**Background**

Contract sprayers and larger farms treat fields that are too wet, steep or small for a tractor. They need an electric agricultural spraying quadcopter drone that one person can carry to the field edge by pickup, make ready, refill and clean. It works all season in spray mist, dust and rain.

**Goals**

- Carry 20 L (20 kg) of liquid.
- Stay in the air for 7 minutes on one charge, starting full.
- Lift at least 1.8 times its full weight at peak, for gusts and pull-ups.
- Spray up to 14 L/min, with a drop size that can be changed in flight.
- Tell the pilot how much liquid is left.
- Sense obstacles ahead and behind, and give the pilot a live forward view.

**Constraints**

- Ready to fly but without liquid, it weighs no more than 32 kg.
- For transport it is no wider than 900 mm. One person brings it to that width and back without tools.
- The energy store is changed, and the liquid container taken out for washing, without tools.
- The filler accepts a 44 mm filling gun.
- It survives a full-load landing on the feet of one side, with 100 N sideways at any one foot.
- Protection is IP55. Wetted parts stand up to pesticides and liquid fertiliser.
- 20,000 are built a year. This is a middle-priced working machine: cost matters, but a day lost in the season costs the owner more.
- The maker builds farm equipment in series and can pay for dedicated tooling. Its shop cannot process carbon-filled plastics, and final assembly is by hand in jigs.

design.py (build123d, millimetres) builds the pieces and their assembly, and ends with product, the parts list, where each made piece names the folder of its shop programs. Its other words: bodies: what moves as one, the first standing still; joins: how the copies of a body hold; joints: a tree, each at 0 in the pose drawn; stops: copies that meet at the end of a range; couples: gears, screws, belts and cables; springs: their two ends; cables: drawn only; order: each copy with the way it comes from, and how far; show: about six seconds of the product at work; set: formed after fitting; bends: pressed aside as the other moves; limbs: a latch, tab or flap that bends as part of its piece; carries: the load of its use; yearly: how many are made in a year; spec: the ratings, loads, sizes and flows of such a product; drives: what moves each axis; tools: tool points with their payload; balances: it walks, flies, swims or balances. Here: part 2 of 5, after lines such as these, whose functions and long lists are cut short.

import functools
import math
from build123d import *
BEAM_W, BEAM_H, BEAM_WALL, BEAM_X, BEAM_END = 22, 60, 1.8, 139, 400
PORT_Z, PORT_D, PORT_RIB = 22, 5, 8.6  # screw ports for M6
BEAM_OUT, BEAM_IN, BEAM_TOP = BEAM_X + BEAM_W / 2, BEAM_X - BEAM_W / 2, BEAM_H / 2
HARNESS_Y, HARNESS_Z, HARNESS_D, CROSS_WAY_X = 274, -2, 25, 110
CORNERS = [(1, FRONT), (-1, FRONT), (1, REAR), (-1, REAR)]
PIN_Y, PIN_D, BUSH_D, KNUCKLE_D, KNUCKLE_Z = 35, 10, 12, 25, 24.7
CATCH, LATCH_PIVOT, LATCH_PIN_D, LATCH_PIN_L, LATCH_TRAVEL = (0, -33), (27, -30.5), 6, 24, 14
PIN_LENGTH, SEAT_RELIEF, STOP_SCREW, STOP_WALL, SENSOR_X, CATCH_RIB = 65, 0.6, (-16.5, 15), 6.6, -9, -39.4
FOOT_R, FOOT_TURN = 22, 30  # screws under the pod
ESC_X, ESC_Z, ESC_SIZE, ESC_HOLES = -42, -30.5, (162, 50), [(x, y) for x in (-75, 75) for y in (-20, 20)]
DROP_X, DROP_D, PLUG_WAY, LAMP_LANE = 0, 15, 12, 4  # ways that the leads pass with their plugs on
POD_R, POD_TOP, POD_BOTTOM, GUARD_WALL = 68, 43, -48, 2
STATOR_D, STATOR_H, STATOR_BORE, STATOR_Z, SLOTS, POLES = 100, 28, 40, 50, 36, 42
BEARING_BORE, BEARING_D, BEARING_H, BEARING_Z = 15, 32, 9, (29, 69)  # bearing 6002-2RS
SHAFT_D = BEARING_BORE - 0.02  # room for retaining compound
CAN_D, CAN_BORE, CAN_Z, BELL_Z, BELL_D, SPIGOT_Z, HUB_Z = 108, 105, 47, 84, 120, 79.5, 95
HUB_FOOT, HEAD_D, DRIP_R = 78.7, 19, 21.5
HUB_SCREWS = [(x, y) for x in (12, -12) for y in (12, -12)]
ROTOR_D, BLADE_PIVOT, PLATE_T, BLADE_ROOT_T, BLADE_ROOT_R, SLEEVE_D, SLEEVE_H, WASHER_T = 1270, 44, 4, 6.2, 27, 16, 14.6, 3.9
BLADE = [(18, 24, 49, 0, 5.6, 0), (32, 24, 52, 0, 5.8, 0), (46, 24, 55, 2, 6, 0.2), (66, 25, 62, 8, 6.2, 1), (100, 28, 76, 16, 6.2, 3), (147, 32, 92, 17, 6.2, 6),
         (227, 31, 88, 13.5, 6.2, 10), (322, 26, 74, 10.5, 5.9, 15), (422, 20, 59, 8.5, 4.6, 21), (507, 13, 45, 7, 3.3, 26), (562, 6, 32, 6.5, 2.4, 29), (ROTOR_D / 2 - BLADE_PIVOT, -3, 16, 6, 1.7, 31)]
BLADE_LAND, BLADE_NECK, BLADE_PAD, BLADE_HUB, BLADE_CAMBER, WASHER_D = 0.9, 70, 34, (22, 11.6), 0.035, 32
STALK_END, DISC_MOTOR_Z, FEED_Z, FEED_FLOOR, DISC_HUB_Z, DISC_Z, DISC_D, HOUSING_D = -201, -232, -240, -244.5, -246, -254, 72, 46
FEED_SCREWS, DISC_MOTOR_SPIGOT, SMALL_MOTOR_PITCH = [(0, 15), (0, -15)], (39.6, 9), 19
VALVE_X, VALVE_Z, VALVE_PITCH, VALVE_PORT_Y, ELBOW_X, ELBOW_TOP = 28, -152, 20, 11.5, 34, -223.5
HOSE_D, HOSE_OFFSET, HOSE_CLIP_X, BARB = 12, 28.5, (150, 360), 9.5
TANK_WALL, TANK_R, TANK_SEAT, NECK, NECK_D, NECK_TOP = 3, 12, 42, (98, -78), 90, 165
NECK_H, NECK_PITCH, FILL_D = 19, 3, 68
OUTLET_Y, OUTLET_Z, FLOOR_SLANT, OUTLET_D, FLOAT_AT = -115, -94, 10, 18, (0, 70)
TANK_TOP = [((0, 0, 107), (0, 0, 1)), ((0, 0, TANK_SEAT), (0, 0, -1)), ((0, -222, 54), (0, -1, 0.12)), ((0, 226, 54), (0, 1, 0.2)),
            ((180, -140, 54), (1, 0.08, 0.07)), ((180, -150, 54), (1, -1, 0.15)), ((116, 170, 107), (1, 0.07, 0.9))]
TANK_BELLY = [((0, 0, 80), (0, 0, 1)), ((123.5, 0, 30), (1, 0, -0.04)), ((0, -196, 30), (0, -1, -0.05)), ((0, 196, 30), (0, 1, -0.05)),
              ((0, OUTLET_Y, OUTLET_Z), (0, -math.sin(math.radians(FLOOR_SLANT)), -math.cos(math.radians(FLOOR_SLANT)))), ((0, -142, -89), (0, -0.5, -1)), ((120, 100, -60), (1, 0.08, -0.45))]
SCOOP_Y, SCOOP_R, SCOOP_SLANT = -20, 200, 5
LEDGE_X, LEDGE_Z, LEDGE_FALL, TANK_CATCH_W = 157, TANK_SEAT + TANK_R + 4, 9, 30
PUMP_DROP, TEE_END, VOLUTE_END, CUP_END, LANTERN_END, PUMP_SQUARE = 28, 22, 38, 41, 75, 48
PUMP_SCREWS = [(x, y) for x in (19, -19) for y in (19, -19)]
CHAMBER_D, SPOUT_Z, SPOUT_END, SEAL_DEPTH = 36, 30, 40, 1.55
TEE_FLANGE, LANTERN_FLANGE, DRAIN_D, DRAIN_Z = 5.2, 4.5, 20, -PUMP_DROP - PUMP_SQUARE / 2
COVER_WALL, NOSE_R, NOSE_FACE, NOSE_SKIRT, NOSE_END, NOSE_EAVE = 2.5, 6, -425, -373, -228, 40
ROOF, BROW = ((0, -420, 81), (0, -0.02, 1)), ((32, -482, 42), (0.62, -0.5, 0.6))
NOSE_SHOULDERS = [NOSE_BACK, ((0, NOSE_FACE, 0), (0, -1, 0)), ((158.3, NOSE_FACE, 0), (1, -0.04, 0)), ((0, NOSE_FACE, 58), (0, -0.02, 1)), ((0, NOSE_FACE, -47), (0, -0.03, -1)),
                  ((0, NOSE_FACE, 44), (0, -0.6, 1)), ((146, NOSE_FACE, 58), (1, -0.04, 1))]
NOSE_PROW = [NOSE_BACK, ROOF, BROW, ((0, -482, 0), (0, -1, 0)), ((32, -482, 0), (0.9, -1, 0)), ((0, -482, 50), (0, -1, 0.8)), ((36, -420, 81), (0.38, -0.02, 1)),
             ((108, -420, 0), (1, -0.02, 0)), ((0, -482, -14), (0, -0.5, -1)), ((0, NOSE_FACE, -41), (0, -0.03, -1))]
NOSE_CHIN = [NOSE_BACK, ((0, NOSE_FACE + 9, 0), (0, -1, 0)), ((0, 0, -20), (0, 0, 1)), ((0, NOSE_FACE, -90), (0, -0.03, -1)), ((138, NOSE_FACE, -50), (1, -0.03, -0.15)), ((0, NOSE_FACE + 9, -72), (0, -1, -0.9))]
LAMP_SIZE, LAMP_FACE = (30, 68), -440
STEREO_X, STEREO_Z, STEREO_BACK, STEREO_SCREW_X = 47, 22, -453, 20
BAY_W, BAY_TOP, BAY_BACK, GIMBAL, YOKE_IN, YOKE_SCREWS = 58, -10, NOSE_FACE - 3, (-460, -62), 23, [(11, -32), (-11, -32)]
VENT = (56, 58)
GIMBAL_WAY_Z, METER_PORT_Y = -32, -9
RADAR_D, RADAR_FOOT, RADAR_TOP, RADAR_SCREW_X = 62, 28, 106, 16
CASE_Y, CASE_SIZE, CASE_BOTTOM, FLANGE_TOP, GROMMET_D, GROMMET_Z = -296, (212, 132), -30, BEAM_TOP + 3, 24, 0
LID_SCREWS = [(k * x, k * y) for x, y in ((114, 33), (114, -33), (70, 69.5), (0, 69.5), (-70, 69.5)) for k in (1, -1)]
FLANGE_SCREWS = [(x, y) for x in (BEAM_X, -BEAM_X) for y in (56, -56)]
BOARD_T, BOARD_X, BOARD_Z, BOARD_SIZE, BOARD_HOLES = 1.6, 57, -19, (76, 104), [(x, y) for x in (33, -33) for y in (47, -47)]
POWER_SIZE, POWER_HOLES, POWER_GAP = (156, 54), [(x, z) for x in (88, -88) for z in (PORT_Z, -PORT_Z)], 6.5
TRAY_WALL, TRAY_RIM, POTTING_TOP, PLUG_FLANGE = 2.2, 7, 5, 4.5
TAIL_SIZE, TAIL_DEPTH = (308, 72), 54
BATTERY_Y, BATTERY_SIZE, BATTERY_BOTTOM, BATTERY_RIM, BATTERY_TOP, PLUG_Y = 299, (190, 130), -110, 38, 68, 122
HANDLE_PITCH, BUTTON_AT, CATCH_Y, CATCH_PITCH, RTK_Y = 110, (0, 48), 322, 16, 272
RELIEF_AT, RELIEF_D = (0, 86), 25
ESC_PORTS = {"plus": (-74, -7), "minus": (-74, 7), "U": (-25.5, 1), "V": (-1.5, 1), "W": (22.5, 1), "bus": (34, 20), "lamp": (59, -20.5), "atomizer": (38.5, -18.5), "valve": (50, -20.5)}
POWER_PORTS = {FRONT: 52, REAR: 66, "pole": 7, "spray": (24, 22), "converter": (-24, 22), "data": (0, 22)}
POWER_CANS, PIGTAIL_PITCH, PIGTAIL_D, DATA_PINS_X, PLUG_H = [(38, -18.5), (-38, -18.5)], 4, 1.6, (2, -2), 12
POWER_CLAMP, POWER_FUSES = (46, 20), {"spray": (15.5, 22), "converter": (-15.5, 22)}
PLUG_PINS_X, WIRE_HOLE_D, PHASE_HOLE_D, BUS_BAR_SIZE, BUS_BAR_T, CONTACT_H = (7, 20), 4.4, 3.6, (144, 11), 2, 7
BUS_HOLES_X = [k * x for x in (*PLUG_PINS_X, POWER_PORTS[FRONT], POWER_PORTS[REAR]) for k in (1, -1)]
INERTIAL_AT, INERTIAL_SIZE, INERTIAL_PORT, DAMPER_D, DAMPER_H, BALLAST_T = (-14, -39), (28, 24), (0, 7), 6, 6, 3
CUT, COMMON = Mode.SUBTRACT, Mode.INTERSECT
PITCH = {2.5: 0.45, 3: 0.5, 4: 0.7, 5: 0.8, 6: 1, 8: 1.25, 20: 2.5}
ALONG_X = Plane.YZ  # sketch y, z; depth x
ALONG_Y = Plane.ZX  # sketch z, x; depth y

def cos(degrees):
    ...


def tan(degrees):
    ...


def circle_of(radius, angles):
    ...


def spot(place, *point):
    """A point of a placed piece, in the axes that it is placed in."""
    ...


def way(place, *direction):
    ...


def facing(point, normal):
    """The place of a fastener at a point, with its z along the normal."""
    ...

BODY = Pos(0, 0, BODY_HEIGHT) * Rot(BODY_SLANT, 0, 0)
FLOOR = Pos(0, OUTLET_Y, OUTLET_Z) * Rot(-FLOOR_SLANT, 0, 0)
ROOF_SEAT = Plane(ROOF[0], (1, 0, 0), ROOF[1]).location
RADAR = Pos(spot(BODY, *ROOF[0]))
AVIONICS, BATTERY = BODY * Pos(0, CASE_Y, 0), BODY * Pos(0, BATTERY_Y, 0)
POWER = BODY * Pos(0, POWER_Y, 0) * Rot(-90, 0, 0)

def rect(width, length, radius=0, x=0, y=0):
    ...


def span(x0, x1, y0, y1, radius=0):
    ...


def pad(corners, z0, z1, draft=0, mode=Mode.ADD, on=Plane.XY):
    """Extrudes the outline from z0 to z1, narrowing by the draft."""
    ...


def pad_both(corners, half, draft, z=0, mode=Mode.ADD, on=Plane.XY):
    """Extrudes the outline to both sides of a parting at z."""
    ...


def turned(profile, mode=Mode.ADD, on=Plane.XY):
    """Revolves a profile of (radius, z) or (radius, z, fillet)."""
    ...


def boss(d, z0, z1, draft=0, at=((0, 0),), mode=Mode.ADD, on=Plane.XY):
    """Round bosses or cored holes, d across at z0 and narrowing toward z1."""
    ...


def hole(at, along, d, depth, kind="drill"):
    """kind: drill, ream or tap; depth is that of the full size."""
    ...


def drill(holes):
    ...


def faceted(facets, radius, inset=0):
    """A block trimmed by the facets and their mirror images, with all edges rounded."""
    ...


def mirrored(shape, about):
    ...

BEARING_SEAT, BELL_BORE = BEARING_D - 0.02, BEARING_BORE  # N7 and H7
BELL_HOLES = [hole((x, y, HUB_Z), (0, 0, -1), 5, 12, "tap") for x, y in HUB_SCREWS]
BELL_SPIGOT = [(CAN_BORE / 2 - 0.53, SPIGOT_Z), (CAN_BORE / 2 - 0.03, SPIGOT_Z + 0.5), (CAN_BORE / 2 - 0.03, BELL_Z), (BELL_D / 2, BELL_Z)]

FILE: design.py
def make_rotor_bell(cast=False):
    bore, r, top, web = BELL_BORE / 2, BELL_D / 2, HUB_Z + 0.4 * cast, BELL_Z + 1
    spigot = [(CAN_BORE / 2 + 0.3, SPIGOT_Z), (CAN_BORE / 2 + 0.5, BELL_Z - 0.4), (r + 0.5, BELL_Z - 0.4)] if cast else BELL_SPIGOT
    hub = [(bore - 1, top), (bore - 0.35, HUB_FOOT - 0.4), (10.2, HUB_FOOT - 0.4)] if cast else [(bore, top), (bore, HUB_FOOT), (10.2, HUB_FOOT)]
    drip = [(DRIP_R, web), (DRIP_R + 0.4, SPIGOT_Z), (DRIP_R + 1.9, SPIGOT_Z), (DRIP_R + 2.3, web)]  # overhangs the base's lip and throws water off
    with BuildPart() as p:
        turned([*spigot, (r + 0.3 * cast, BELL_Z + 3), (r - 3, BELL_Z + 3), (46, BELL_Z + 4.5), (13, BELL_Z + 4.5), (12.6, top), *hub, (11, web, 1), *drip, (49.2, web, 1), (49.7, SPIGOT_Z)])
        boss(10.5, BELL_Z + 3, top, 2.5, HUB_SCREWS)
        boss(4, top, BELL_Z, 2.5, HUB_SCREWS, CUT)
        boss(13, BELL_Z + 5, BELL_Z, 5, circle_of(36, range(0, 360, 30)), CUT)  # cooling holes
        if not cast:
            drill(BELL_HOLES)
    return p.part


def sleeve_profile(bore, d, z0, z1, edge):
    """A plain sleeve with its four edges broken."""
    a, b = bore / 2, d / 2
    return [(a, z0 + edge), (a + edge, z0), (b - edge, z0), (b, z0 + edge), (b, z1 - edge), (b - edge, z1), (a + edge, z1), (a, z1 - edge)]


CAN = (CAN_BORE, CAN_D, CAN_Z, BELL_Z, 0.3)
SPACER = (28, BEARING_D - 0.2, BEARING_Z[0] + BEARING_H, BEARING_Z[1], 0.3)
HUB_SPACER = (5.3, 10, 0, SLEEVE_H, 0.3)
SLEEVE = (8.2, SLEEVE_D, 0, SLEEVE_H, 0.3)


def make_rotor_can():
    with BuildPart() as p:
        turned(sleeve_profile(*CAN))
    return p.part


def make_bearing_spacer():
    with BuildPart() as p:
        turned(sleeve_profile(*SPACER))
    return p.part


def make_hub_spacer():
    bore, d, z0, z1, edge = HUB_SPACER
    with BuildPart() as p:
        boss(d, z0, z1)
        chamfer(p.edges().filter_by(GeomType.CIRCLE), edge)
        boss(bore, z0, z1, mode=CUT)
    return p.part


def make_clamp_bush():
    with BuildPart() as p:
        turned(sleeve_profile(*SLEEVE))
    return p.part


SHAFT_TOP = HUB_Z + PLATE_T  # the head centres the lower clamp plate
SHAFT_HOLE = hole((0, 0, BEARING_Z[0]), (0, 0, 1), 6, 13, "tap")


def shaft_profile(stock=0):
    """From the lower end to the head; stock is left for grinding."""
    r, z = SHAFT_D / 2 + stock, BEARING_Z[0]
    return [(SHAFT_D / 2 - 0.5, z), (r, z + 0.5 + stock), (r, HUB_Z), (HEAD_D / 2, HUB_Z)]


SHAFT_HEAD = [(HEAD_D / 2, SHAFT_TOP - 0.6), (HEAD_D / 2 - 0.6, SHAFT_TOP)]


def make_motor_shaft():
    with BuildPart() as p:
        turned([(0, BEARING_Z[0]), *shaft_profile(), *SHAFT_HEAD, (0, SHAFT_TOP)])
        drill([SHAFT_HOLE])
    return p.part


def make_stator():
    with BuildPart() as p:
        with BuildSketch(Plane.XY.offset(STATOR_Z)):
            Circle(STATOR_D / 2)
            Circle(STATOR_BORE / 2, mode=CUT)
            with PolarLocations(STATOR_D / 2, SLOTS):
                Rectangle(3, 2, mode=CUT)
            with PolarLocations(28, 8):
                Circle(5, mode=CUT)
        extrude(amount=STATOR_H)
        turned(span(36, 48, STATOR_Z - 4.5, STATOR_Z + STATOR_H + 4.5, 4))  # windings
    return p.part


def make_magnet_ring():
    with BuildPart() as p:
        with BuildSketch(Plane.XY.offset(STATOR_Z)):
            Circle(CAN_BORE / 2 - 0.03)
            Circle(STATOR_D / 2 + 0.5, mode=CUT)
            with PolarLocations(STATOR_D / 2 + 0.5, POLES):
                Rectangle(2.4, 1, mode=CUT)
        extrude(amount=STATOR_H)
    return p.part


PLATE = [(-60, -15, 12), (-20, -22, 12), (20, -22, 12), (60, -15, 12), (60, 15, 12), (20, 22, 12), (-20, 22, 12), (-60, 15, 12)]
PLATE_HOLES = [(HEAD_D + 0.1, [(0, 0)]), (8.2, [(BLADE_PIVOT, 0), (-BLADE_PIVOT, 0)]), (5.5, HUB_SCREWS)]


def make_clamp_plate():
    with BuildPart() as p:
        pad(PLATE, 0, PLATE_T)
        for d, centres in PLATE_HOLES:
            boss(d, 0, PLATE_T, at=centres, mode=CUT)
    return p.part


def make_friction_washer():
    with BuildPart() as p:
        boss(WASHER_D, 0, WASHER_T, 1)
        boss(BLADE_HUB[0] + 0.5, 0, WASHER_T - 1, 1, mode=CUT)  # room for the blade's hub
        boss(SLEEVE_D + 0.3, 0, WASHER_T, mode=CUT)
    return p.part


def camber(fraction, chord, pitch):
    return 4 * BLADE_CAMBER * fraction * (1 - fraction) * chord * min(pitch / 12, 1)


def aerofoil(x, lead, chord, pitch, thick, rise):
    """A cambered section with its weight well forward, and a land at each edge that is blunt on the neck."""
    sides, land = [], BLADE_LAND if x > BLADE_NECK else thick / 2
    for up in (1, -1):
        points = []
        for f, full in ((0, 0), (0.04, 0.58), (0.14, 0.93), (0.32, 1), (0.55, 0.8), (0.8, 0.32), (1, 0)):
            y = lead - f * chord
            points.append(Vector(x, y, rise + y * tan(pitch) + camber(f, chord, pitch) + up * (land + full * (thick - land)) / 2))
        sides.append(points)
    top, under = sides
    steps = [0, 0.08, 0.2, 0.38, 0.59, 0.82, 1]
    return Face(Wire([Edge.make_spline(top, parameters=steps), Edge.make_line(top[-1], under[-1]), Edge.make_spline(under, parameters=steps), Edge.make_line(under[0], top[0])]))


def make_anticlockwise_blade():
    r = BLADE_ROOT_R
    with BuildPart() as p:
        loft([aerofoil(*station) for station in BLADE])
        pad_both([(-r, -r, r - 4), (20, -r, 10), (BLADE_PAD, -10, 10), (BLADE_PAD, 10, 10), (20, r, 10), (-r, r, r - 4)], BLADE_ROOT_T / 2, 1)
        for k in (1, -1):
            boss(BLADE_HUB[0], 0, k * BLADE_HUB[1] / 2, 1)  # hub that spreads the pull on the bush
            boss(SLEEVE_D + 0.35, k * BLADE_HUB[1] / 2, 0, 0.5, mode=CUT)
    return p.part


def make_clockwise_blade():
    return mirrored(make_anticlockwise_blade(), Plane.XZ)


# ---- Atomizers
SMALL_MOTOR_SCREWS = [(0, SMALL_MOTOR_PITCH / 2), (0, -SMALL_MOTOR_PITCH / 2)]
STALK_WAIST, STALK_FLANGE, ANTENNA_FLANGE, STALK_SCREW_Z = -178, 6, 3, STALK_END + DISC_MOTOR_SPIGOT[1] / 2
STALK_CORE = [(0, POD_BOTTOM), (13.2, POD_BOTTOM), (12.7, -91, 3), (8.3, -98, 4), (7.5, STALK_WAIST), (7.7, STALK_WAIST - 2), (HOUSING_D / 2 - 3.2, STALK_WAIST - 10, 5), (HOUSING_D / 2 - 3, STALK_END), (0, STALK_END)]


def make_nozzle_stalk():
    r, top = HOUSING_D / 2, POD_BOTTOM
    with BuildPart() as p:
        turned([(0, top), (15, top), (16.5, top - 10, 5), (16.5, -92, 5), (11, -100, 3), (11, STALK_WAIST + 2, 3), (r, STALK_WAIST - 8, 8), (r, STALK_END), (0, STALK_END)])
        with BuildPart(mode=Mode.ADD):
            pad([(17, 0), (9, 29, 6), (-9, 29, 6), (-17, 0), (-9, -29, 6), (9, -29, 6)], top, top - STALK_FLANGE - 2)
            pad([(-30, top), (30, top), (30, top - STALK_FLANGE + 0.11), (0, top - STALK_FLANGE - 0.19), (-30, top - STALK_FLANGE + 0.11)], -20, 20, mode=COMMON, on=ALONG_X)
        pad_both(span(VALVE_Z - 17, VALVE_Z + 17, 9.5, VALVE_X + 7, 3), 1.5, 2, on=ALONG_Y)  # fin for the valve
        turned(STALK_CORE, CUT)
        boss(4.6, top, top - STALK_FLANGE - 1, 1, circle_of(FOOT_R, (90, 270)), CUT)
        boss(3.4, -2, 2, at=[(VALVE_Z + k * VALVE_PITCH / 2, VALVE_X) for k in (1, -1)], mode=CUT, on=ALONG_Y)
        for k in (1, -1):
            boss(8.6, k * 13, k * 4, 2, [(VALVE_Z + 34, 0)], CUT, ALONG_Y)  # way for the valve's lead
            boss(3.4, k * r, k * (r - 4), 1, [(STALK_SCREW_Z, 0)], CUT, ALONG_Y)
    return p.part


FEED_SPIGOT, FEED_GRIP, FEED_BORE, FEED_PARTING = 28, 18, 5.6, FEED_FLOOR + 1.5
FEED_NOTCH = span(-7.6, 7.6, FEED_FLOOR - 8, DISC_MOTOR_Z + 8)  # room for the fitting


def make_feed_piece():
    r, top, floor = HOUSING_D / 2, DISC_MOTOR_Z, FEED_FLOOR + 2.5
    with BuildPart() as p:
        turned([(0, top), (7.4, top), (7.55, floor), (r - 2.5, floor), (r - 2.3, top), (r - 0.15, top), (r, FEED_PARTING), (r - 0.05, FEED_FLOOR), (6.6, FEED_FLOOR), (6.5, -249), (0, -249)])
        pad(FEED_NOTCH, 7, r + 1, -1, CUT, ALONG_X)
        boss(8, FEED_PARTING, top, 1, FEED_SCREWS)
        turned([(0, 5), (4.13, 5), (3.93, FEED_SPIGOT - 0.6), (3.6, FEED_SPIGOT), (0, FEED_SPIGOT)], on=Plane(Pos(0, 0, FEED_Z) * ALONG_X.location))  # seamless stem for an 8 mm push-in fitting, ISO 14743
        boss(11, -249, top - 3, 1, mode=CUT)  # well round the disc's hub
        boss(5.6, top, top - 4, 0.5, mode=CUT)
        boss(3.6, top, FEED_FLOOR, 0.5, FEED_SCREWS, CUT)
        boss(3.2, top, FEED_FLOOR, 1, circle_of(16, (135, 225)), CUT)  # drains
        boss(FEED_BORE, FEED_SPIGOT, 3, 0.5, [(0, FEED_Z)], CUT, ALONG_X)
    return p.part


def make_atomizer_disc():
    r = DISC_D / 2
    with BuildPart() as p:
        with BuildSketch(Plane.XY.offset(DISC_Z)):
            Circle(r)
            with PolarLocations(r, 36, 5):
                Circle(1.5, mode=CUT)  # teeth that split the film
        extrude(amount=2)
        with BuildSketch(Plane.XY.offset(DISC_Z + 2)):
            with PolarLocations(21, 18):
                Rectangle(23, 1.2)  # ribs
        extrude(amount=2.5)
        boss(7.6, DISC_Z + 2, DISC_HUB_Z, 1)
        boss(4.25, DISC_HUB_Z, DISC_Z, 0.5, mode=CUT)
        pad(span(1.55, 3, -1.6, 1.6), DISC_HUB_Z - 6, DISC_HUB_Z, 0.5)  # flat that the shaft drives
    return p.part


# ---- Tank and pumps
@functools.cache
def tank_body(inset=0):
    r = NECK_D / 2 - inset
    with BuildPart() as p:
        add(faceted(TANK_TOP, TANK_R, inset))
        add(faceted(TANK_BELLY, TANK_R + 8, inset))
        under = [f for f in p.faces().filter_by(Plane.XY) if abs(f.center().Z - TANK_SEAT - inset) < 0.01][0]
        fillet(under.inner_wires()[0].edges(), 3 + inset)
        scoop = Plane(Pos(0, SCOOP_Y, TANK_TOP[0][0][2]) * Rot(-SCOOP_SLANT, 0, 0) * Pos(0, 0, SCOOP_R) * ALONG_Y.location)
        boss(2 * (SCOOP_R + inset), -40, 280, mode=CUT, on=scoop)  # hollow toward the battery's handle
        hollow = [f for f in p.faces().filter_by(GeomType.CYLINDER) if (f.radius or 0) >= SCOOP_R - 1][0]
        fillet(hollow.edges(), 7 - inset)
        flare, top = inset * tan(14), NECK_TOP - NECK_H - inset
        turned([(0, 60), (r + 17, 60), (r + 15, 120 - flare, 16 - inset), (r + 2 + 1.6 * flare, top, 7 - inset), (0, top)], on=Plane((*NECK, 0)))
        turret = max(p.faces().filter_by(GeomType.CONE), key=lambda f: f.bounding_box().size.X)
        fillet([e for e in turret.edges() if e.bounding_box().max.Z < 108], 2 + inset)
        for turn in (0, 180):
            ledge = Plane(Rot(0, 0, turn) * Pos(LEDGE_X, 0, LEDGE_Z) * Rot(0, LEDGE_FALL, 0))
            with BuildPart(mode=CUT) as recess:  # ledge for the catch
                pad(span(-inset, 60, -TANK_CATCH_W / 2 - 8 - inset, TANK_CATCH_W / 2 + 8 + inset, 6 + inset), -inset, 54, -12, on=ledge)
                fillet(recess.faces().sort_by(Axis.Z)[0].edges(), 3 + inset)
    return p.part


TANK_HOLES = [hole(spot(FLOOR, *centre, 0), way(FLOOR, 0, 0, 1), d, TANK_WALL + 2) for centre, d in (((0, 0), OUTLET_D), (FLOAT_AT, 22))]
TANK_HOLES.append(hole((*NECK, NECK_TOP - NECK_H), (0, 0, -1), FILL_D, TANK_WALL + 1))


def make_tank():
    with BuildPart() as p:
        add(tank_body())
        add(tank_body(TANK_WALL), mode=CUT)
        drill(TANK_HOLES)
    return p.part


TANK_HOOK_GAP = 1  # over the ledge, for the scatter of the moulded tank
TANK_CATCH_SCREWS = [(BEAM_X, k * CATCH_PITCH / 2) for k in (1, -1)]


def make_tank_catch():  # its hook stands clear of the ledge, so that the load cells weigh true; a pull on it draws the slanted leaf inward
    x, z, leaf, hook, top = BEAM_OUT + 0.3, -BEAM_TOP, LEDGE_X + 13, LEDGE_X + 6.5, LEDGE_Z + TANK_HOOK_GAP
    under = [(u, top - (u - LEDGE_X) * tan(LEDGE_FALL)) for u in (hook, leaf)]
    with BuildPart() as p:
        pad_both([(BEAM_IN + 3, z), (BEAM_IN + 3, z - 4), (x + 2, z - 4, 3), (leaf + 3, TANK_SEAT + 4, 10), (leaf + 3, top + 1), (leaf + 1.5, top + 6, 3), (leaf + 7, top + 15), (leaf + 4, top + 16), (hook, top + 0.5), *under,
                  (leaf, TANK_SEAT + 4.5, 7), (x, z, 1)], TANK_CATCH_W / 2, 0.5, on=Plane.XZ)
        for k in (1, -1):
            boss(3.2, k * TANK_CATCH_W / 2, 0, 1, [(leaf - 1, top + 2)], CUT, Plane.XZ)
        boss(4.6, z - 4, z, 0.5, TANK_CATCH_SCREWS, CUT)
    return p.part


CAP_GAP, CAP_SKIRT, CAP_LAND, CAP_RELIEF, NECK_SPIGOT = 1.6, -16, 1.5, 6.5, 12


def make_filler_neck(cast=False):
    r, hole_r, foot = NECK_D / 2, FILL_D / 2, -NECK_H
    outside = [(r + 0.5, foot), (r + 0.2, 0)] if cast else [(r, foot), (r, -1.5), (r - 1.5, 0)]
    with BuildPart() as p:
        turned([*outside, (r - 4.3, 0), (r - 4.6, foot + 3.5, 1), (hole_r - 3, foot + 3.5, 1), (hole_r - 3.1, foot), (hole_r - 2.85, foot - NECK_SPIGOT), (hole_r - 0.35, foot - NECK_SPIGOT), (hole_r - 0.1, foot)])
    return p.part


def make_tank_cap(cast=False):
    r, z = NECK_D / 2, CAP_GAP - CAP_RELIEF
    bore = [(r - 1.62, CAP_GAP), (r - 1.44, CAP_SKIRT)] if cast else [(r - 1.62, CAP_GAP), (r - 1.62, CAP_GAP - CAP_LAND), (r + 0.2, CAP_GAP - CAP_LAND), (r + 0.2, z), (r, z), (r, CAP_SKIRT)]
    with BuildPart() as p:
        turned([(0, CAP_GAP), *bore, (r + 7, CAP_SKIRT), (r + 6.9, CAP_SKIRT + 2.5), (r + 3, CAP_SKIRT + 2.5), (r + 2.6, CAP_GAP + 2.6, 2.5), (0, CAP_GAP + 2.6)])
        for angle in range(15, 360, 30):
            pad(span(r + 1.5, r + 6.5, -1.5, 1.5, 1), CAP_SKIRT + 2, CAP_GAP - 1, 1, on=Plane.XY.rotated((0, 0, angle)))  # grip ribs
        pad(rect(70, 3, 1), CAP_GAP + 2, CAP_GAP + 8, 1)
        boss(6, 0, 6, at=[(0, 22)], mode=CUT)  # seat of the vent valve
    return p.part


CAP_GASKET = (NECK_D - 14, NECK_D - 3.2)


def make_cap_gasket():
    with BuildPart() as p:
        turned(span(CAP_GASKET[0] / 2, CAP_GASKET[1] / 2, 0, 2))
    return p.part


TEE_BRANCH = [(0, 0), (8.45, 0), (8.1, -PUMP_DROP), (8.55, DRAIN_Z + SEAL_DEPTH), (DRAIN_D / 2 + 2.5, DRAIN_Z + SEAL_DEPTH), (DRAIN_D / 2 + 2.55, DRAIN_Z), (0, DRAIN_Z)]  # O-ring 20 x 2
TEE_HOLES = [hole((0, 0, DRAIN_Z + SEAL_DEPTH), (0, 0, 1), DRAIN_D, 24, "tap"), hole((0, 0, 0), (0, 0, -1), DRAIN_D - PITCH[DRAIN_D], -DRAIN_Z)]


def make_outlet_tee(cast=False):
    axis = Plane(Pos(0, 0, -PUMP_DROP) * ALONG_X.location)
    with BuildPart() as p:
        turned([(0, 0), (16, 0), (16, -3), (12, -4), (11.5, -PUMP_DROP), (14.5, -PUMP_DROP - 9), (14.5, DRAIN_Z), (0, DRAIN_Z)])
        boss(OUTLET_D + 7, -TEE_END, TEE_END, on=axis)
        for k in (1, -1):
            pad_both(span(-PUMP_DROP - PUMP_SQUARE / 2, -PUMP_DROP + PUMP_SQUARE / 2, k * (TEE_END - TEE_FLANGE), k * (TEE_END + 1)), PUMP_SQUARE / 2, 0.6, on=ALONG_Y)
        pad(rect(2 * TEE_END, 100), -100, 0, mode=COMMON)
        for k in (1, -1):
            boss(OUTLET_D, k * TEE_END, 0, 0.6, mode=CUT, on=axis)
            boss(OUTLET_D + 5, k * TEE_END, k * (TEE_END - SEAL_DEPTH), 1, mode=CUT, on=axis)  # O-ring 18 x 2
            boss(3.5, k * TEE_END, k * (TEE_END - TEE_FLANGE - 1), 0.5, PUMP_SCREWS, CUT, axis)
        turned(TEE_BRANCH, CUT)
        if not cast:
            drill(TEE_HOLES)
    return p.part


def make_pump_housing():
    r = CHAMBER_D / 2
    with BuildPart() as p:
        turned([(0, TEE_END - 5), (OUTLET_D / 2 - 0.3, TEE_END - 5), (OUTLET_D / 2 - 0.1, TEE_END), (r + 3.8, TEE_END), (r + 4.2, SPOUT_Z), (r + 4.1, VOLUTE_END), (0, VOLUTE_END)])
        for z in (TEE_END, VOLUTE_END):
            boss(9, SPOUT_Z, z, 1, PUMP_SCREWS)
        for angle in (45, 135):
            pad_both(rect(50, 3.5), 7, 1, SPOUT_Z, on=Plane.XY.rotated((0, 0, angle)))
        turned([(0, 15), (4.2, 15), (4.2, SPOUT_END - 6.2), (4.7, SPOUT_END - 6), (4, SPOUT_END), (0, SPOUT_END)], on=Plane(Pos(0, 0, SPOUT_Z) * ALONG_X.location))  # barb for 8 mm hose
        turned([(0, TEE_END - 5), (6.8, TEE_END - 5), (7, TEE_END + 3), (r - 0.2, TEE_END + 3), (r, VOLUTE_END - SEAL_DEPTH), (r + 2.5, VOLUTE_END - SEAL_DEPTH), (r + 2.55, VOLUTE_END), (0, VOLUTE_END)], CUT)  # O-ring 36 x 2
        for z in (TEE_END, VOLUTE_END):
            boss(3.6, z, SPOUT_Z, 0.6, PUMP_SCREWS, CUT)
        boss(6, SPOUT_END, 14, 0.5, [(0, SPOUT_Z)], CUT, ALONG_X)
    return p.part


SPINDLE_D, SPINDLE_L, SPINDLE_Z, MAGNET_FLAT, MAGNET_Z = 4, 26, 32.7, 3.7, (VOLUTE_END + 4, VOLUTE_END + 13)


def make_pump_cup():
    z = VOLUTE_END
    with BuildPart() as p:
        pad(rect(PUMP_SQUARE, PUMP_SQUARE, 5), z, CUP_END, 1)
        turned([(15.8, z), (15.9, z - 2.5), (17.5, z - 2.5), (17.85, z - 2), (17.9, z)])
        turned([(0, z), (12.2, z), (12, z + 16, 1), (4.2, z + 16), (4, z + 23), (0, z + 23)])
        boss(36.6, CUP_END, CUP_END + 0.6, 5)
        boss(21, z, z + 14, 0.8, mode=CUT)
        boss(SPINDLE_D - 0.04, z, SPINDLE_Z + SPINDLE_L, mode=CUT)
        boss(3.4, z, CUP_END, 0, PUMP_SCREWS, CUT)
    return p.part


def make_impeller(cast=False):
    z, top = VOLUTE_END - 5, MAGNET_Z[1]
    end = [(4.37, top + 0.7), (2.3, top + 0.7)] if cast else [(5.1, top), (5.1, top + 0.5), (2.3, top + 0.5)]  # staked over the magnet
    with BuildPart() as p:
        turned([(2.1, z), (16.5, z), (16.4, z + 2), (5.6, z + 2), (5.5, MAGNET_Z[0]), (4.48, MAGNET_Z[0]), (4.38, top), *end, (2.29, top)])
        pad(span(MAGNET_FLAT, 6, -4, 4), MAGNET_Z[0], top + 1, -0.6, CUT)  # flat that the magnet drives
        for angle in range(0, 360, 60):
            pad(span(6, 16, -0.9, 0.9, 0.5), z, TEE_END + 3.8, 1, on=Plane.XY.rotated((0, 0, angle + 30)))
    return p.part


CARRIER_OUT = [(17.5, MAGNET_Z[0]), (17.5, 64), (6, 64), (6, 70.5)]
CARRIER_IN = [(16, MAGNET_Z[0]), (16, MAGNET_Z[1]), (14, MAGNET_Z[1]), (14, 62)]
CARRIER_BORE, CARRIER_HOLES = 5.02, [hole((6, 0, 67.5), (-1, 0, 0), 3, 4.6, "tap")]


def make_magnet_carrier():
    with BuildPart() as p:
        turned([*CARRIER_OUT, (CARRIER_BORE / 2, CARRIER_OUT[-1][1]), (CARRIER_BORE / 2, CARRIER_IN[-1][1]), *CARRIER_IN[::-1]])
        drill(CARRIER_HOLES)
    return p.part


def make_pump_lantern():
    with BuildPart() as p:
        pad(rect(PUMP_SQUARE, PUMP_SQUARE, 5), CUP_END, CUP_END + LANTERN_FLANGE, 1)
        turned([(0, CUP_END), (21, CUP_END), (20.6, LANTERN_END, 2), (0, LANTERN_END)])
        boss(37.2, CUP_END, LANTERN_END - 2.5, 0.6, mode=CUT)
        boss(8.2, LANTERN_END - 3, LANTERN_END, mode=CUT)
        boss(3.4, CUP_END, LANTERN_END, 0, PUMP_SCREWS + SMALL_MOTOR_SCREWS, CUT)
        boss(4, 22, 17, 1, [(0, CARRIER_HOLES[0]["at"].Z)], CUT, ALONG_X)  # way for the key
    return p.part


# ---- Nose
LAMP_X = (BEAM_X, -BEAM_X)
EYES = [(STEREO_Z, k * STEREO_X) for k in (1, -1)]
RADAR_SCREWS = [(RADAR_SCREW_X, 0), (-RADAR_SCREW_X, 0)]


def diamond(half_x, half_y, radius, x=0, y=0):
    return [(x - half_x, y, radius), (x, y - half_y, radius), (x + half_x, y, radius), (x, y + half_y, radius)]


@functools.cache
def nose_body(inset=0):
    """The nose's skin, or the room inside it."""
    with BuildPart() as p:
        for facets in (NOSE_SHOULDERS, NOSE_PROW, NOSE_CHIN):
            add(faceted(facets, NOSE_R, inset))
        split(bisect_by=ALONG_Y.offset(NOSE_END + inset), keep=Keep.BOTTOM)
        pad(span(-68 + inset, -30, inset + 5 - BAY_W / 2, BAY_W / 2 - 5 - inset, 4), BAY_BACK + inset, NOSE_FACE + 14, -2, on=ALONG_Y)  # seat of the yoke
        pad(span(-120, BAY_TOP + inset, -BAY_W / 2 - inset, BAY_W / 2 + inset, 2 + inset), BAY_BACK + inset, -490, -1.5, CUT, ALONG_Y)  # camera bay
        for x in LAMP_X:
            if inset:
                pad(rect(LAMP_SIZE[1] + 1 + 2 * inset, LAMP_SIZE[0] + 9 + 2 * inset, 8, y=x + math.copysign(4, x)), -BEAM_END, -450, -1, CUT, ALONG_Y)
            else:
                pad(rect(LAMP_SIZE[1] + 8, LAMP_SIZE[0] + 7, 9, y=x), LAMP_FACE + 2, NOSE_FACE + 8, -2, on=ALONG_Y)  # lamp hood
                pad(rect(LAMP_SIZE[1] + 1, LAMP_SIZE[0] + 1.6, 4.5, y=x), -BEAM_END - COVER_WALL, -450, -1, CUT, ALONG_Y)
        boss(15 + 2 * inset, STEREO_BACK - COVER_WALL + inset, -490, -2, EYES, CUT, ALONG_Y)
    return p.part


def make_nose_cover():
    with BuildPart() as p:
        add(nose_body())
        add(nose_body(COVER_WALL), mode=CUT)
        pad([(NOSE_SKIRT, -120), (0, -120), (0, NOSE_EAVE + 14), (NOSE_SKIRT, NOSE_EAVE, 10)], -200, 200, mode=CUT, on=ALONG_X)  # room for the hinges
        stereo, yoke = [(STEREO_Z, k * STEREO_SCREW_X) for k in (1, -1)], [(z, x) for x, z in YOKE_SCREWS]
        boss(6, STEREO_BACK, -481, -0.5, stereo, on=ALONG_Y)
        boss(2.4, STEREO_BACK, STEREO_BACK - 12, 0.5, stereo, CUT, ALONG_Y)
        for centres, face in ((yoke, BAY_BACK), ([(0, x) for x in LAMP_X], -BEAM_END - COVER_WALL)):
            boss(6.4, face + 1, face + 9, 1, centres, on=ALONG_Y)
            boss(2.4, face, face + 9, 0.5, centres, CUT, ALONG_Y)
        boss(12.4, STEREO_BACK - 3, STEREO_BACK, 0, EYES, CUT, ALONG_Y)
        boss(PLUG_WAY, BAY_BACK, BAY_BACK + 3, 0, [(GIMBAL_WAY_Z, 0)], CUT, ALONG_Y)
        boss(6.8, -BEAM_END - 3, -BEAM_END, 0, [(z, x) for x in LAMP_X for z in (PORT_Z, -PORT_Z)], CUT, ALONG_Y)
        boss(9, -BEAM_END - 3, -BEAM_END, 0, [(-9, x) for x in LAMP_X], CUT, ALONG_Y)
        for k in (1, -1):
            pad(diamond(7, 6, 1, VENT[1], k * VENT[0]), -460, -418, 1, CUT, ALONG_Y)
        boss(4.6, 1, -4, 2, RADAR_SCREWS, CUT, Plane(ROOF[0]))
        boss(PLUG_WAY, 1, -4, 2, mode=CUT, on=Plane(ROOF[0]))
    return p.part


def vent_place(side):
    (x, y, z), (a, b, c) = BROW
    return Plane((side * VENT[0], y - (a * (VENT[0] - x) + c * (VENT[1] - z)) / b, VENT[1]), (-b, side * a, 0), (side * a, b, c)).location


def make_vent_grille():
    with BuildPart() as p:
        pad(diamond(20, 21, 3), 0, 1.5, 3)
        for y, length in ((-9, 8), (-6, 14), (-3, 20), (0, 24), (3, 20), (6, 14), (9, 8)):
            pad(rect(length, 1.4, 0.5, y=y), 0, 1.5, mode=CUT)
    return p.part


RADAR_BASE = Plane(RADAR.inverse() * BODY * ROOF_SEAT)


def make_radar_foot():
    with BuildPart() as room:
        boss(RADAR_D - 6, RADAR_FOOT + 1, -10, 1)
        split(bisect_by=RADAR_BASE.offset(COVER_WALL), keep=Keep.TOP)
    with BuildPart() as p:
        boss(RADAR_D, RADAR_FOOT, -10, 1)
        split(bisect_by=RADAR_BASE, keep=Keep.TOP)
        add(room.part, mode=CUT)
        boss(5.6, 6, -4, 1, RADAR_SCREWS, CUT)
        boss(PLUG_WAY + 1, 6, -4, 1, mode=CUT)
    return p.part


def make_radome():
    r = RADAR_D / 2
    with BuildPart() as p:
        turned([(r, RADAR_FOOT), (r - 0.9, RADAR_TOP, 5), (0, RADAR_TOP), (0, RADAR_TOP - 1.8), (r - 2.7, RADAR_TOP - 1.8, 3.2), (r - 1.8, RADAR_FOOT)])
    return p.part


YOKE_CHEEK, GIMBAL_PITCH = 3, 16

def make_gimbal_yoke():
    with BuildPart() as p:
        pad(rect(88, 2 * (YOKE_IN + YOKE_CHEEK + 0.3), 4, BAY_TOP - 44.5), BAY_BACK, -476, 0.6, on=ALONG_Y)
        pad(rect(82, 2 * YOKE_IN - 0.3, 1.5, BAY_TOP - 44.5), BAY_BACK - COVER_WALL, -480, -0.55, CUT, ALONG_Y)
        pad([(-440, -110), (-440, -92), (-462, -80), (-480, -72), (-480, -110)], -40, 40, mode=CUT, on=ALONG_X)  # free view straight down
        boss(3.3, BAY_BACK, BAY_BACK - 3, 0, [(z, x) for x, z in YOKE_SCREWS], CUT, ALONG_Y)
        boss(PLUG_WAY, BAY_BACK, BAY_BACK - 3, 0, [(GIMBAL_WAY_Z, 0)], CUT, ALONG_Y)
        boss(3, BAY_W / 2, YOKE_IN - 1, 1, [(GIMBAL[0], GIMBAL[1] + k * GIMBAL_PITCH / 2) for k in (1, -1)], CUT, ALONG_X)
    return p.part


# ---- Avionics case
TANK_SOCKET, TANK_SOCKET_D, TANK_PLUG_L, BREATHER_D = Pos(0, 42, CASE_BOTTOM), 20, 28, 6


def grommet_places():
    """On the middle of each wall that cables pass: right, left and front."""
    draw_in = COVER_WALL / 2 + (FLANGE_TOP - GROMMET_Z) * tan(1)
    sides = [facing((k * (CASE_SIZE[0] / 2 - draw_in), -HARNESS_Y - CASE_Y, GROMMET_Z), (k, 0, -tan(1))) for k in (1, -1)]
    return sides + [facing((0, draw_in - CASE_SIZE[1] / 2, GROMMET_Z), (0, -1, -tan(1)))]


def make_avionics_case():
    (width, length), wall = CASE_SIZE, COVER_WALL
    posts = [(k * BOARD_X + x, y) for k in (1, -1) for x, y in BOARD_HOLES]
    with BuildPart() as p:
        pad(rect(width, length, 10), FLANGE_TOP, CASE_BOTTOM, 1)
        pad(rect(2 * BEAM_OUT - 6, length + 14, 6), FLANGE_TOP, BEAM_TOP, 1)
        for x, y in LID_SCREWS:
            pad(span(x - 3.3, x + 3.3, y - math.copysign(7, y), y + math.copysign(3.3, y), 2), BEAM_TOP, BEAM_TOP - 7, 1)
        pad(rect(width - 2 * wall, length - 2 * wall, 7.5), FLANGE_TOP, CASE_BOTTOM + wall, 1, CUT)
        boss(6.6, CASE_BOTTOM + wall, BOARD_Z, 1, posts)
        boss(2.4, BOARD_Z, CASE_BOTTOM + 1.8, 0.5, posts, CUT)
        boss(2.4, FLANGE_TOP, BEAM_TOP - 7, 0.5, LID_SCREWS, CUT)
        boss(4.8, BEAM_TOP, FLANGE_TOP, 0, FLANGE_SCREWS, CUT)
        boss(TANK_SOCKET_D + 0.3, 0, wall, 0.5, mode=CUT, on=Plane(TANK_SOCKET))
        boss(BREATHER_D + 0.1, CASE_BOTTOM, CASE_BOTTOM + wall, 0.5, [(-BOARD_X, 0)], CUT)  # static port, under the barometer and out of the rain
        for place in grommet_places():
            boss(GROMMET_D + 0.2, 2, -2, 2.5, mode=CUT, on=Plane(place))
    return p.part


LID_Z, LID_GASKET_T, RADIO_PITCH = FLANGE_TOP + 1.35, 2, 76
LID_GASKET = [rect(CASE_SIZE[0] + grow, CASE_SIZE[1] + grow, 10 + grow / 2) for grow in (0.8, -5)]


def make_avionics_gasket():  # self-adhesive closed-cell foam, squeezed by a third
    with BuildPart() as p:
        pad(LID_GASKET[0], 0, LID_GASKET_T)
        pad(LID_GASKET[1], 0, LID_GASKET_T, mode=CUT)
    return p.part


def make_avionics_lid():
    top, radio = LID_Z + COVER_WALL, [(k * RADIO_PITCH / 2, 0) for k in (1, -1)]
    with BuildPart() as p:
        pad(rect(CASE_SIZE[0] + 30, CASE_SIZE[1] + 14, 8), LID_Z, top, 2)
        boss(6, LID_Z, FLANGE_TOP, 2, LID_SCREWS)
        boss(3.4, FLANGE_TOP, top, 0.5, LID_SCREWS, CUT)
        for y in (-35, 35):
            pad(rect(CASE_SIZE[0] - 8, 1.8, y=y), LID_Z, LID_Z - 6, 1)
        boss(6.4, LID_Z, LID_Z - 7.5, 1, radio)
        boss(2.4, top, LID_Z - 5.5, 0.5, radio, CUT)
    return p.part


# ---- Tail and battery
TAIL_SCREWS = [(z, x) for x in LAMP_X for z in (PORT_Z, -PORT_Z)]
PLUG_NOTCH = span(25, 45, -32, 32)
TRAY_ROOM, TRAY_PEGS = rect(POWER_SIZE[0] + 1.2, POWER_SIZE[1] + 1.2, 2.8), [(x, y) for x in (72, -72) for y in (21, -21)]
BUS_BARS = [Pos(0, k * POWER_PORTS["pole"]) * Rot(180, 0, 0) for k in (1, -1)]
ARM_FEEDS = [Pos(side * POWER_PORTS[end], 0, BOARD_T) * Rot(0, 0, 180) for side, end in CORNERS]


def make_power_tray():
    (width, height), floor = POWER_SIZE, COVER_WALL - POWER_GAP
    with BuildPart() as p:
        pad(rect(2 * POWER_HOLES[0][0] + 12, BEAM_H - 0.2, 4), -POWER_GAP, floor, 1)
        pad(rect(width + 1.2 + 2 * TRAY_WALL, height + 1.2 + 2 * TRAY_WALL, 5), floor, TRAY_RIM, 1)
        pad(TRAY_ROOM, floor, TRAY_RIM, -1, CUT)
        add(tray_pegs())
        boss(3.4, -POWER_GAP, floor, 0.5, POWER_HOLES, CUT)
    return p.part


def tray_pegs():
    floor = COVER_WALL - POWER_GAP
    return [turned([(0, floor), (2.4, floor), (2.3, 0), (1.3, 0), (1.25, 3), (0, 3)], Mode.PRIVATE, Plane((x, y, 0))) for x, y in TRAY_PEGS]


def make_potting():  # buries bus bars, board, fuses and the roots of plugs and leads
    with BuildPart() as p:
        pad(TRAY_ROOM, COVER_WALL - POWER_GAP, POTTING_TOP, -1)
        buried = [make_power_board(), POWER.inverse() * BATTERY * make_blade_plug(), *(place * make_bus_bar() for place in BUS_BARS), *(place * make_power_connector() for place in ARM_FEEDS)]
        for piece in tray_pegs() + buried:
            add(piece, mode=CUT)
        boss(13, -1.2, POTTING_TOP, at=POWER_CANS, mode=CUT)
        pad(rect(9.6, 6.4, 0, *POWER_CLAMP), BOARD_T, BOARD_T + 2.6, mode=CUT)
        for centre in POWER_FUSES.values():
            pad(rect(7, 3.4, 0, *centre), BOARD_T, BOARD_T + 1.2, mode=CUT)
    return p.part


def make_tail_cover():
    (width, height), wall, end = TAIL_SIZE, COVER_WALL, BEAM_END + TAIL_DEPTH
    with BuildPart() as p:
        pad(rect(height, width, 10), BEAM_END, end, 1.5, on=ALONG_Y)
        fillet(p.faces().sort_by(Axis.Y)[-1].edges(), 4)
        pad(rect(height - 14, 240, 22), end, end + 16, 45, on=ALONG_Y)
        pad(rect(height - 2 * wall, width - 2 * wall, 7.5), BEAM_END, end - wall, 1.5, CUT, ALONG_Y)
        pad(rect(height - 16, 238, 21), end - wall, end + 16 - wall, 45, CUT, ALONG_Y)
        boss(11, BEAM_END, end - 1, -0.5, TAIL_SCREWS, on=ALONG_Y)
        boss(6.6, BEAM_END, end, -0.5, TAIL_SCREWS, CUT, ALONG_Y)
        pad(PLUG_NOTCH, BEAM_END, BEAM_END + 34, 3, CUT, ALONG_Y)
    return p.part


def make_battery_cradle():
    width, length = BATTERY_SIZE
    with BuildPart() as p:
        pad(rect(2 * BEAM_OUT - 2, length + 12, 5), BEAM_TOP, FLANGE_TOP, 1)
        for z in (BATTERY_RIM, -BEAM_TOP):
            pad(rect(width + 6.6, length + 6.6, 13), BEAM_TOP, z, 0.7)
        pad(rect(width + 1.2, length + 1.2, 10.5), BATTERY_RIM, -BEAM_TOP, 0.7, CUT)
        pad(rect(width + 4.2, length + 4.2, 12), BATTERY_RIM, BATTERY_RIM - 7, 15, CUT)  # lead-in
        catch = [(BEAM_X, CATCH_Y - BATTERY_Y + k * CATCH_PITCH / 2) for k in (1, -1)]
        boss(4.8, BEAM_TOP, FLANGE_TOP, 0, FLANGE_SCREWS + catch, CUT)
        boss(7, BEAM_TOP, FLANGE_TOP, 0, [(x, RTK_Y - BATTERY_Y) for x in LAMP_X], CUT)
    return p.part


def battery_head(inset=0):
    x, y, tail = BATTERY_SIZE[0] / 2 + 5 - inset, BATTERY_SIZE[1] / 2 + 5 - inset, PLUG_Y + 22 - inset
    return [(-x, -y, 14 - inset), (x, -y, 14 - inset), (x, y, 14 - inset), (44 - inset, y, 8 + inset), (44 - inset, tail, 10 - inset), (inset - 44, tail, 10 - inset), (inset - 44, y, 8 + inset), (-x, y, 14 - inset)]


BATTERY_SEAM, CASE_GATE_X = BATTERY_RIM + 3, 20
SOCKET_OUTLINE, SOCKET_WINDOW, CUSHION_T = rect(68, 28, 3), rect(58, 18, 2), 3


def make_battery_case():
    (width, length), wall = BATTERY_SIZE, COVER_WALL
    with BuildPart() as p:
        pad(rect(width, length, 10), BATTERY_SEAM, BATTERY_BOTTOM, 0.7)
        pad(battery_head(2), BATTERY_SEAM, BATTERY_RIM, 1)
        pad(rect(width - 2 * wall, length - 2 * wall, 7.5), BATTERY_SEAM, BATTERY_BOTTOM + wall, 0.7, CUT)
        pad(SOCKET_WINDOW, BATTERY_RIM, BATTERY_SEAM, mode=CUT, on=Plane((0, PLUG_Y, 0)))
    return p.part


def make_socket_cushion():  # self-adhesive closed-cell foam: seals the socket and lets it float 1 mm onto the plug's guide pins
    with BuildPart() as p:
        pad(SOCKET_OUTLINE, 0, CUSHION_T)
        pad(SOCKET_WINDOW, 0, CUSHION_T, mode=CUT)
    return p.part


HANDLE_SCREWS = [(k * HANDLE_PITCH / 2, 0) for k in (1, -1)]


def make_battery_lid():
    with BuildPart() as p:
        pad(battery_head(), BATTERY_RIM, BATTERY_TOP, 1)
        fillet(p.faces().sort_by(Axis.Z)[-1].edges(), 0.5)
        pad(battery_head(1.9), BATTERY_RIM, BATTERY_SEAM, 1, CUT)  # step for the weld
        pad(rect(12, 2, 0.5, CASE_GATE_X, -BATTERY_SIZE[1] / 2 - 2.7), BATTERY_RIM, BATTERY_SEAM, 1, CUT)  # room for the case's gate mark
        pad(battery_head(2.9), BATTERY_SEAM, BATTERY_TOP - COVER_WALL, 1, CUT)
        for x in (x + k * 6.5 for x, _ in HANDLE_SCREWS for k in (1, -1)):
            pad(rect(1.5, BATTERY_SIZE[1] + 6, x=x), BATTERY_TOP - 2, BATTERY_TOP - 7.5, 1)  # ribs under the handle
        boss(5.5, BATTERY_TOP - 3, BATTERY_TOP, 0, HANDLE_SCREWS, CUT)
        boss(12.2, BATTERY_TOP - 3, BATTERY_TOP, 0, [BUTTON_AT], CUT)
        boss(RELIEF_D + 0.1, BATTERY_TOP - 3, BATTERY_TOP, 0.5, [RELIEF_AT], CUT)
    return p.part


CATCH_X, CATCH_ROOT = BATTERY_SIZE[0] / 2 + 5, FLANGE_TOP + 6
FOOT_RIB_T, FOOT_RIB_TOP = 4, FLANGE_TOP + 11


def make_battery_catch():
    x, z, top = CATCH_X, FLANGE_TOP, BATTERY_TOP + 0.4
    with BuildPart() as p:
        pad_both([(x, z - 1), (BEAM_OUT - 3, z - 1), (BEAM_OUT - 3, z + 4), (x + 3, z + 4, 2), (x + 2.5, top + 3), (x + 7, top + 13), (x + 4.5, top + 14), (x - 3.5, top + 1), (x - 3.5, top), (x, top)], 15, 0.5, on=Plane.XZ)
        split(bisect_by=Plane.XY.offset(z), keep=Keep.TOP)
        rib = [(x + 5, z + 3), (BEAM_OUT - 4, z + 3), (BEAM_OUT - 4, FOOT_RIB_TOP, 2), (x + 11, FOOT_RIB_TOP, 2)]
        pad_both(rib, FOOT_RIB_T / 2, 0.5, on=Plane.XZ)  # keeps the foot flat when the battery pulls on the hook
        boss(4.6, z, z + 5, 0.5, [(BEAM_X, k * CATCH_PITCH / 2) for k in (1, -1)], CUT)
    return p.part


# ---- Circuit boards
# They are drawn bare, without their parts and the conformal coat against spray
def board(size, holes=()):
    with BuildPart() as p:
        with BuildSketch():
            RectangleRounded(*size, 3)
        extrude(amount=BOARD_T)
        if holes:
            boss(3.2, 0, BOARD_T, at=holes, mode=CUT)
    return p.part


def make_motor_controller_board():
    with BuildPart() as p:
        add(board(ESC_SIZE, ESC_HOLES))
        boss(PLUG_WAY, 0, BOARD_T, at=[(DROP_X - ESC_X, 0)], mode=CUT)
        boss(WIRE_HOLE_D, 0, BOARD_T, at=[ESC_PORTS["plus"], ESC_PORTS["minus"]], mode=CUT)
        boss(PHASE_HOLE_D, 0, BOARD_T, at=[ESC_PORTS[phase] for phase in "UVW"], mode=CUT)
    return p.part


def make_flight_controller_board():
    return board(BOARD_SIZE, BOARD_HOLES)


def make_inertial_board():
    return board(INERTIAL_SIZE)


def make_ballast():  # with the gel dampers it keeps the rotors' shaking from the inertial units
    with BuildPart() as p:
        pad(rect(*INERTIAL_SIZE, 3), 0, BALLAST_T)
    return p.part


def make_spray_board():
    return board(BOARD_SIZE, BOARD_HOLES)


def make_power_board():
    with BuildPart() as p:
        add(board(POWER_SIZE, TRAY_PEGS))
        boss(WIRE_HOLE_D, 0, BOARD_T, at=[(x, k * POWER_PORTS["pole"]) for x in BUS_HOLES_X for k in (1, -1)], mode=CUT)
        boss(PIGTAIL_D, 0, BOARD_T, at=[(x + k * PIGTAIL_PITCH / 2, y) for x, y in (POWER_PORTS["spray"], POWER_PORTS["converter"]) for k in (1, -1)], mode=CUT)
    return p.part


def make_bus_bar():
    with BuildPart() as p:
        pad(rect(*BUS_BAR_SIZE, 3), 0, BUS_BAR_T)
        boss(WIRE_HOLE_D, 0, BUS_BAR_T, at=[(x, 0) for x in BUS_HOLES_X], mode=CUT)
    return p.part


# ---- Standard parts
@functools.cache
def make_ring(bore, d, z0, z1):
    with BuildPart() as p:
        turned(span(bore / 2, d / 2, z0, z1))
    return p.part


def socket_screw(d, length, head, key):
    top = max(corner[1] for corner in head)
    with BuildPart() as p:
        turned([(0, -length), (0.4 * d, -length), (d / 2, 0.1 * d - length), (d / 2, 0), *head, (0, top)])
        pad(circle_of(key / 2 / cos(30), range(0, 360, 60)), 0.45 * top, top, mode=CUT)
    return p.part


@functools.cache
def make_cap_screw(d, length):  # ISO 4762
    head, key = {2.5: (4.5, 2), 3: (5.5, 2.5), 4: (7, 3), 5: (8.5, 4), 6: (10, 5)}[d]
    return socket_screw(d, length, [(head / 2, 0), (head / 2, 0.9 * d), (0.45 * head, d)], key)


@functools.cache
def make_button_screw(d, length):  # ISO 7380
    head, key = {3: (5.7, 2), 4: (7.6, 2.5), 5: (9.5, 3), 6: (10.5, 4), 8: (14, 5)}[d]
    return socket_screw(d, length, [(head / 2, 0), (head / 2, 0.1 * d), (0.4 * head, 0.38 * d, 0.5 * d), (0.4 * d, 0.55 * d)], key)


@functools.cache
def make_tapping_screw(length):  # 2.9 pan head
    with BuildPart() as p:
        turned([(0, -length), (0.3, -length), (1.45, 2.3 - length), (1.45, 0), (2.75, 0), (2.75, 1.4), (1.8, 2.4), (0, 2.4)])
        for outline in (rect(3, 0.7), rect(0.7, 3)):
            pad(outline, 1.1, 2.4, mode=CUT)
    return p.part


@functools.cache
def make_locknut(d):  # ISO 10511
    flats, body, height = {3: (5.5, 2.4, 4), 4: (7, 3.2, 5), 6: (10, 5.2, 7), 8: (13, 6.8, 9.2)}[d]
    with BuildPart() as p:
        pad(circle_of(flats / 2 / cos(30), range(0, 360, 60)), 0, body)
        boss(0.94 * flats, body, height, 20)
        boss(d, 0, height, mode=CUT)
    return p.part


def make_latch_pin():  # ISO 8742; the ridges on its middle third are drawn as a swelling
    with BuildPart() as p:
        boss(LATCH_PIN_D, 0, LATCH_PIN_L)
        chamfer(p.edges().filter_by(GeomType.CIRCLE), 0.6)
        boss(LATCH_PIN_D + 0.06, LATCH_PIN_L / 3, 2 * LATCH_PIN_L / 3)
    return p.part


def make_pump_spindle():  # its head takes the impeller's thrust; the knurl at its tip is drawn plain
    r = SPINDLE_D / 2
    with BuildPart() as p:
        turned([(0, -1.2), (3.5, -1.2, 0.6), (3.5, 0), (r, 0), (r, SPINDLE_L - 0.4), (r - 0.4, SPINDLE_L), (0, SPINDLE_L)])
    return p.part


def make_set_screw(d, length):  # ISO 4026
    with BuildPart() as p:
        boss(d, 0, -length)
        pad(circle_of(d / 4 / cos(30), range(0, 360, 60)), -2, 0, mode=CUT)
    return p.part


def make_latch_magnet():
    with BuildPart() as p:
        boss(4, 0, 2)
    return p.part


def make_tank_glide():
    with BuildPart() as p:
        turned([(0, -6), (1.5, -6), (1.5, 0), (7, 0), (7, 0.8), (3.5, 3.6, 1), (0, 3.6)])
    return p.part


def make_hose_clamp():
    r = HOSE_D / 2
    with BuildPart() as p:
        boss(HOSE_D + 1.2, -BARB + 1, -2.5)
        pad(span(r, r + 2.5, -2, 2, 0.8), -BARB + 1, -2.5)  # ear
        boss(HOSE_D, -BARB, 0, mode=CUT)
    return p.part


def make_phase_contact():
    """A socket with its tail in the board, and the lead's plug in it."""
    r = PHASE_HOLE_D / 2
    with BuildPart() as p:
        turned([(0, -BOARD_T), (r - 0.1, -BOARD_T), (r - 0.1, 0), (r + 1.1, 0), (r + 1.1, CONTACT_H), (0, CONTACT_H)])
    return p.part


def make_power_connector():
    """A sealed two-pole socket with its latched plug in it. Plus is the square end; the leads' contacts click into the plug once they are threaded."""
    pole = POWER_PORTS["pole"]
    with BuildPart() as p:
        pad([(-5, -9.5), (-2, -13), (2, -13), (5, -9.5), (5, 12.5, 1), (-5, 12.5, 1)], 0, PLUG_H)
        pad(rect(11.6, 4, 0.5), 4, PLUG_H)  # latches
        boss(WIRE_HOLE_D - 0.2, 0, -BOARD_T - BUS_BAR_T, at=[(0, pole), (0, -pole)])
    return p.part


def make_gel_damper():
    with BuildPart() as p:
        boss(DAMPER_D, 0, DAMPER_H)
    return p.part


def make_membrane_vent(d):
    """Snaps into a hole of size d; z = 0 is the wall's outer face."""
    r, z = d / 2, -COVER_WALL
    with BuildPart() as p:
        turned([(0, 1), (r - 1.2, 1), (r - 1.2, z - 2), (r - 0.2, z - 2), (r + 0.45, z), (r, z), (r, 0), (r + 3, 0), (r + 3, 3, 1), (0, 3)])
    return p.part


def make_o_ring(bore):
    with BuildPart() as p:
        Torus(bore / 2 + 1, 1)
    return p.part


def make_hinge_pin():  # ISO 7379
    end, r = -PIN_LENGTH, PIN_D / 2 - 0.02
    with BuildPart() as p:
        turned([(0, end - 13), (3.4, end - 13), (4, end - 12.4), (4, end), (r - 0.3, end), (r, end + 0.3), (r, 0), (8, 0), (8, 6.4), (7.4, 7), (0, 7)])
        pad(circle_of(2.9, range(0, 360, 60)), 3, 7, mode=CUT)
    return p.part


def make_hinge_bush():
    bore, r = PIN_D / 2 + 0.02, BUSH_D / 2 + 0.015
    with BuildPart() as p:
        turned([(bore, -11), (r - 0.4, -11), (r, -10.5), (r, 0), (9, 0), (9, 1), (bore, 1)])
    return p.part


def make_grommet(d, wall, lip):  # in the avionics case and the pods, silicone fills it round the leads
    r, z = d / 2, wall / 2
    with BuildPart() as p:
        turned([(r - lip, -z - lip), (r + lip, -z - lip, lip / 2), (r + lip, -z), (r, -z), (r, z), (r + lip, z), (r + lip, z + lip, lip / 2), (r - lip, z + lip)])
    return p.part


# ---- Bought units
def make_pump_motor(length=34):
    """28 mm sealed brushless motor: the case, with its face on z = 0."""
    with BuildPart() as p:
        turned([(0, -length), (14, -length, 2), (14, 0, 0.5), (2.55, 0), (2.55, -8), (9.3, -8), (9.3, 4 - length), (0, 4 - length)])
        boss(3, 0, -6, 0, SMALL_MOTOR_SCREWS, CUT)
    return p.part


def make_pump_motor_rotor():
    with BuildPart() as p:
        turned([(0, -29.8), (9, -29.8), (9, -8.2), (2.5, -8.2), (2.5, 11), (2.1, 11.5), (0, 11.5)])
        pad(span(2, 4, -3, 3), 3, 12, mode=CUT)
    return p.part


DISC_MOTOR_L = STALK_END - DISC_MOTOR_Z
DISC_MOTOR_HOLES = [((x, y, 0), (x, y, -8)) for x, y in FEED_SCREWS] + [[(0, k * (DISC_MOTOR_SPIGOT[0] / 2 - depth), DISC_MOTOR_Z - STALK_SCREW_Z) for depth in (0, 6)] for k in (1, -1)]


def make_atomizer_motor():
    """Its finned case is the atomizer's housing and stands in the downwash; the face is on z = 0."""
    (d, spigot), r, back = DISC_MOTOR_SPIGOT, HOUSING_D / 2, -DISC_MOTOR_L
    with BuildPart() as p:
        turned([(0, back - spigot), (d / 2, back - spigot, 1), (d / 2, back), (r, back), (r, 0), (2.55, 0), (2.55, -4), (12.3, -4), (12.3, back - 5), (0, back - 5)])
        with BuildSketch(Plane.XY.offset(-3)):
            with PolarLocations(r, 24):
                Rectangle(7, 2.6)
        extrude(amount=6 + back, mode=CUT)
        for start, end in DISC_MOTOR_HOLES:
            boss(3, 0, math.dist(start, end), mode=CUT, on=Plane(start, z_dir=Vector(end) - start))
    return p.part
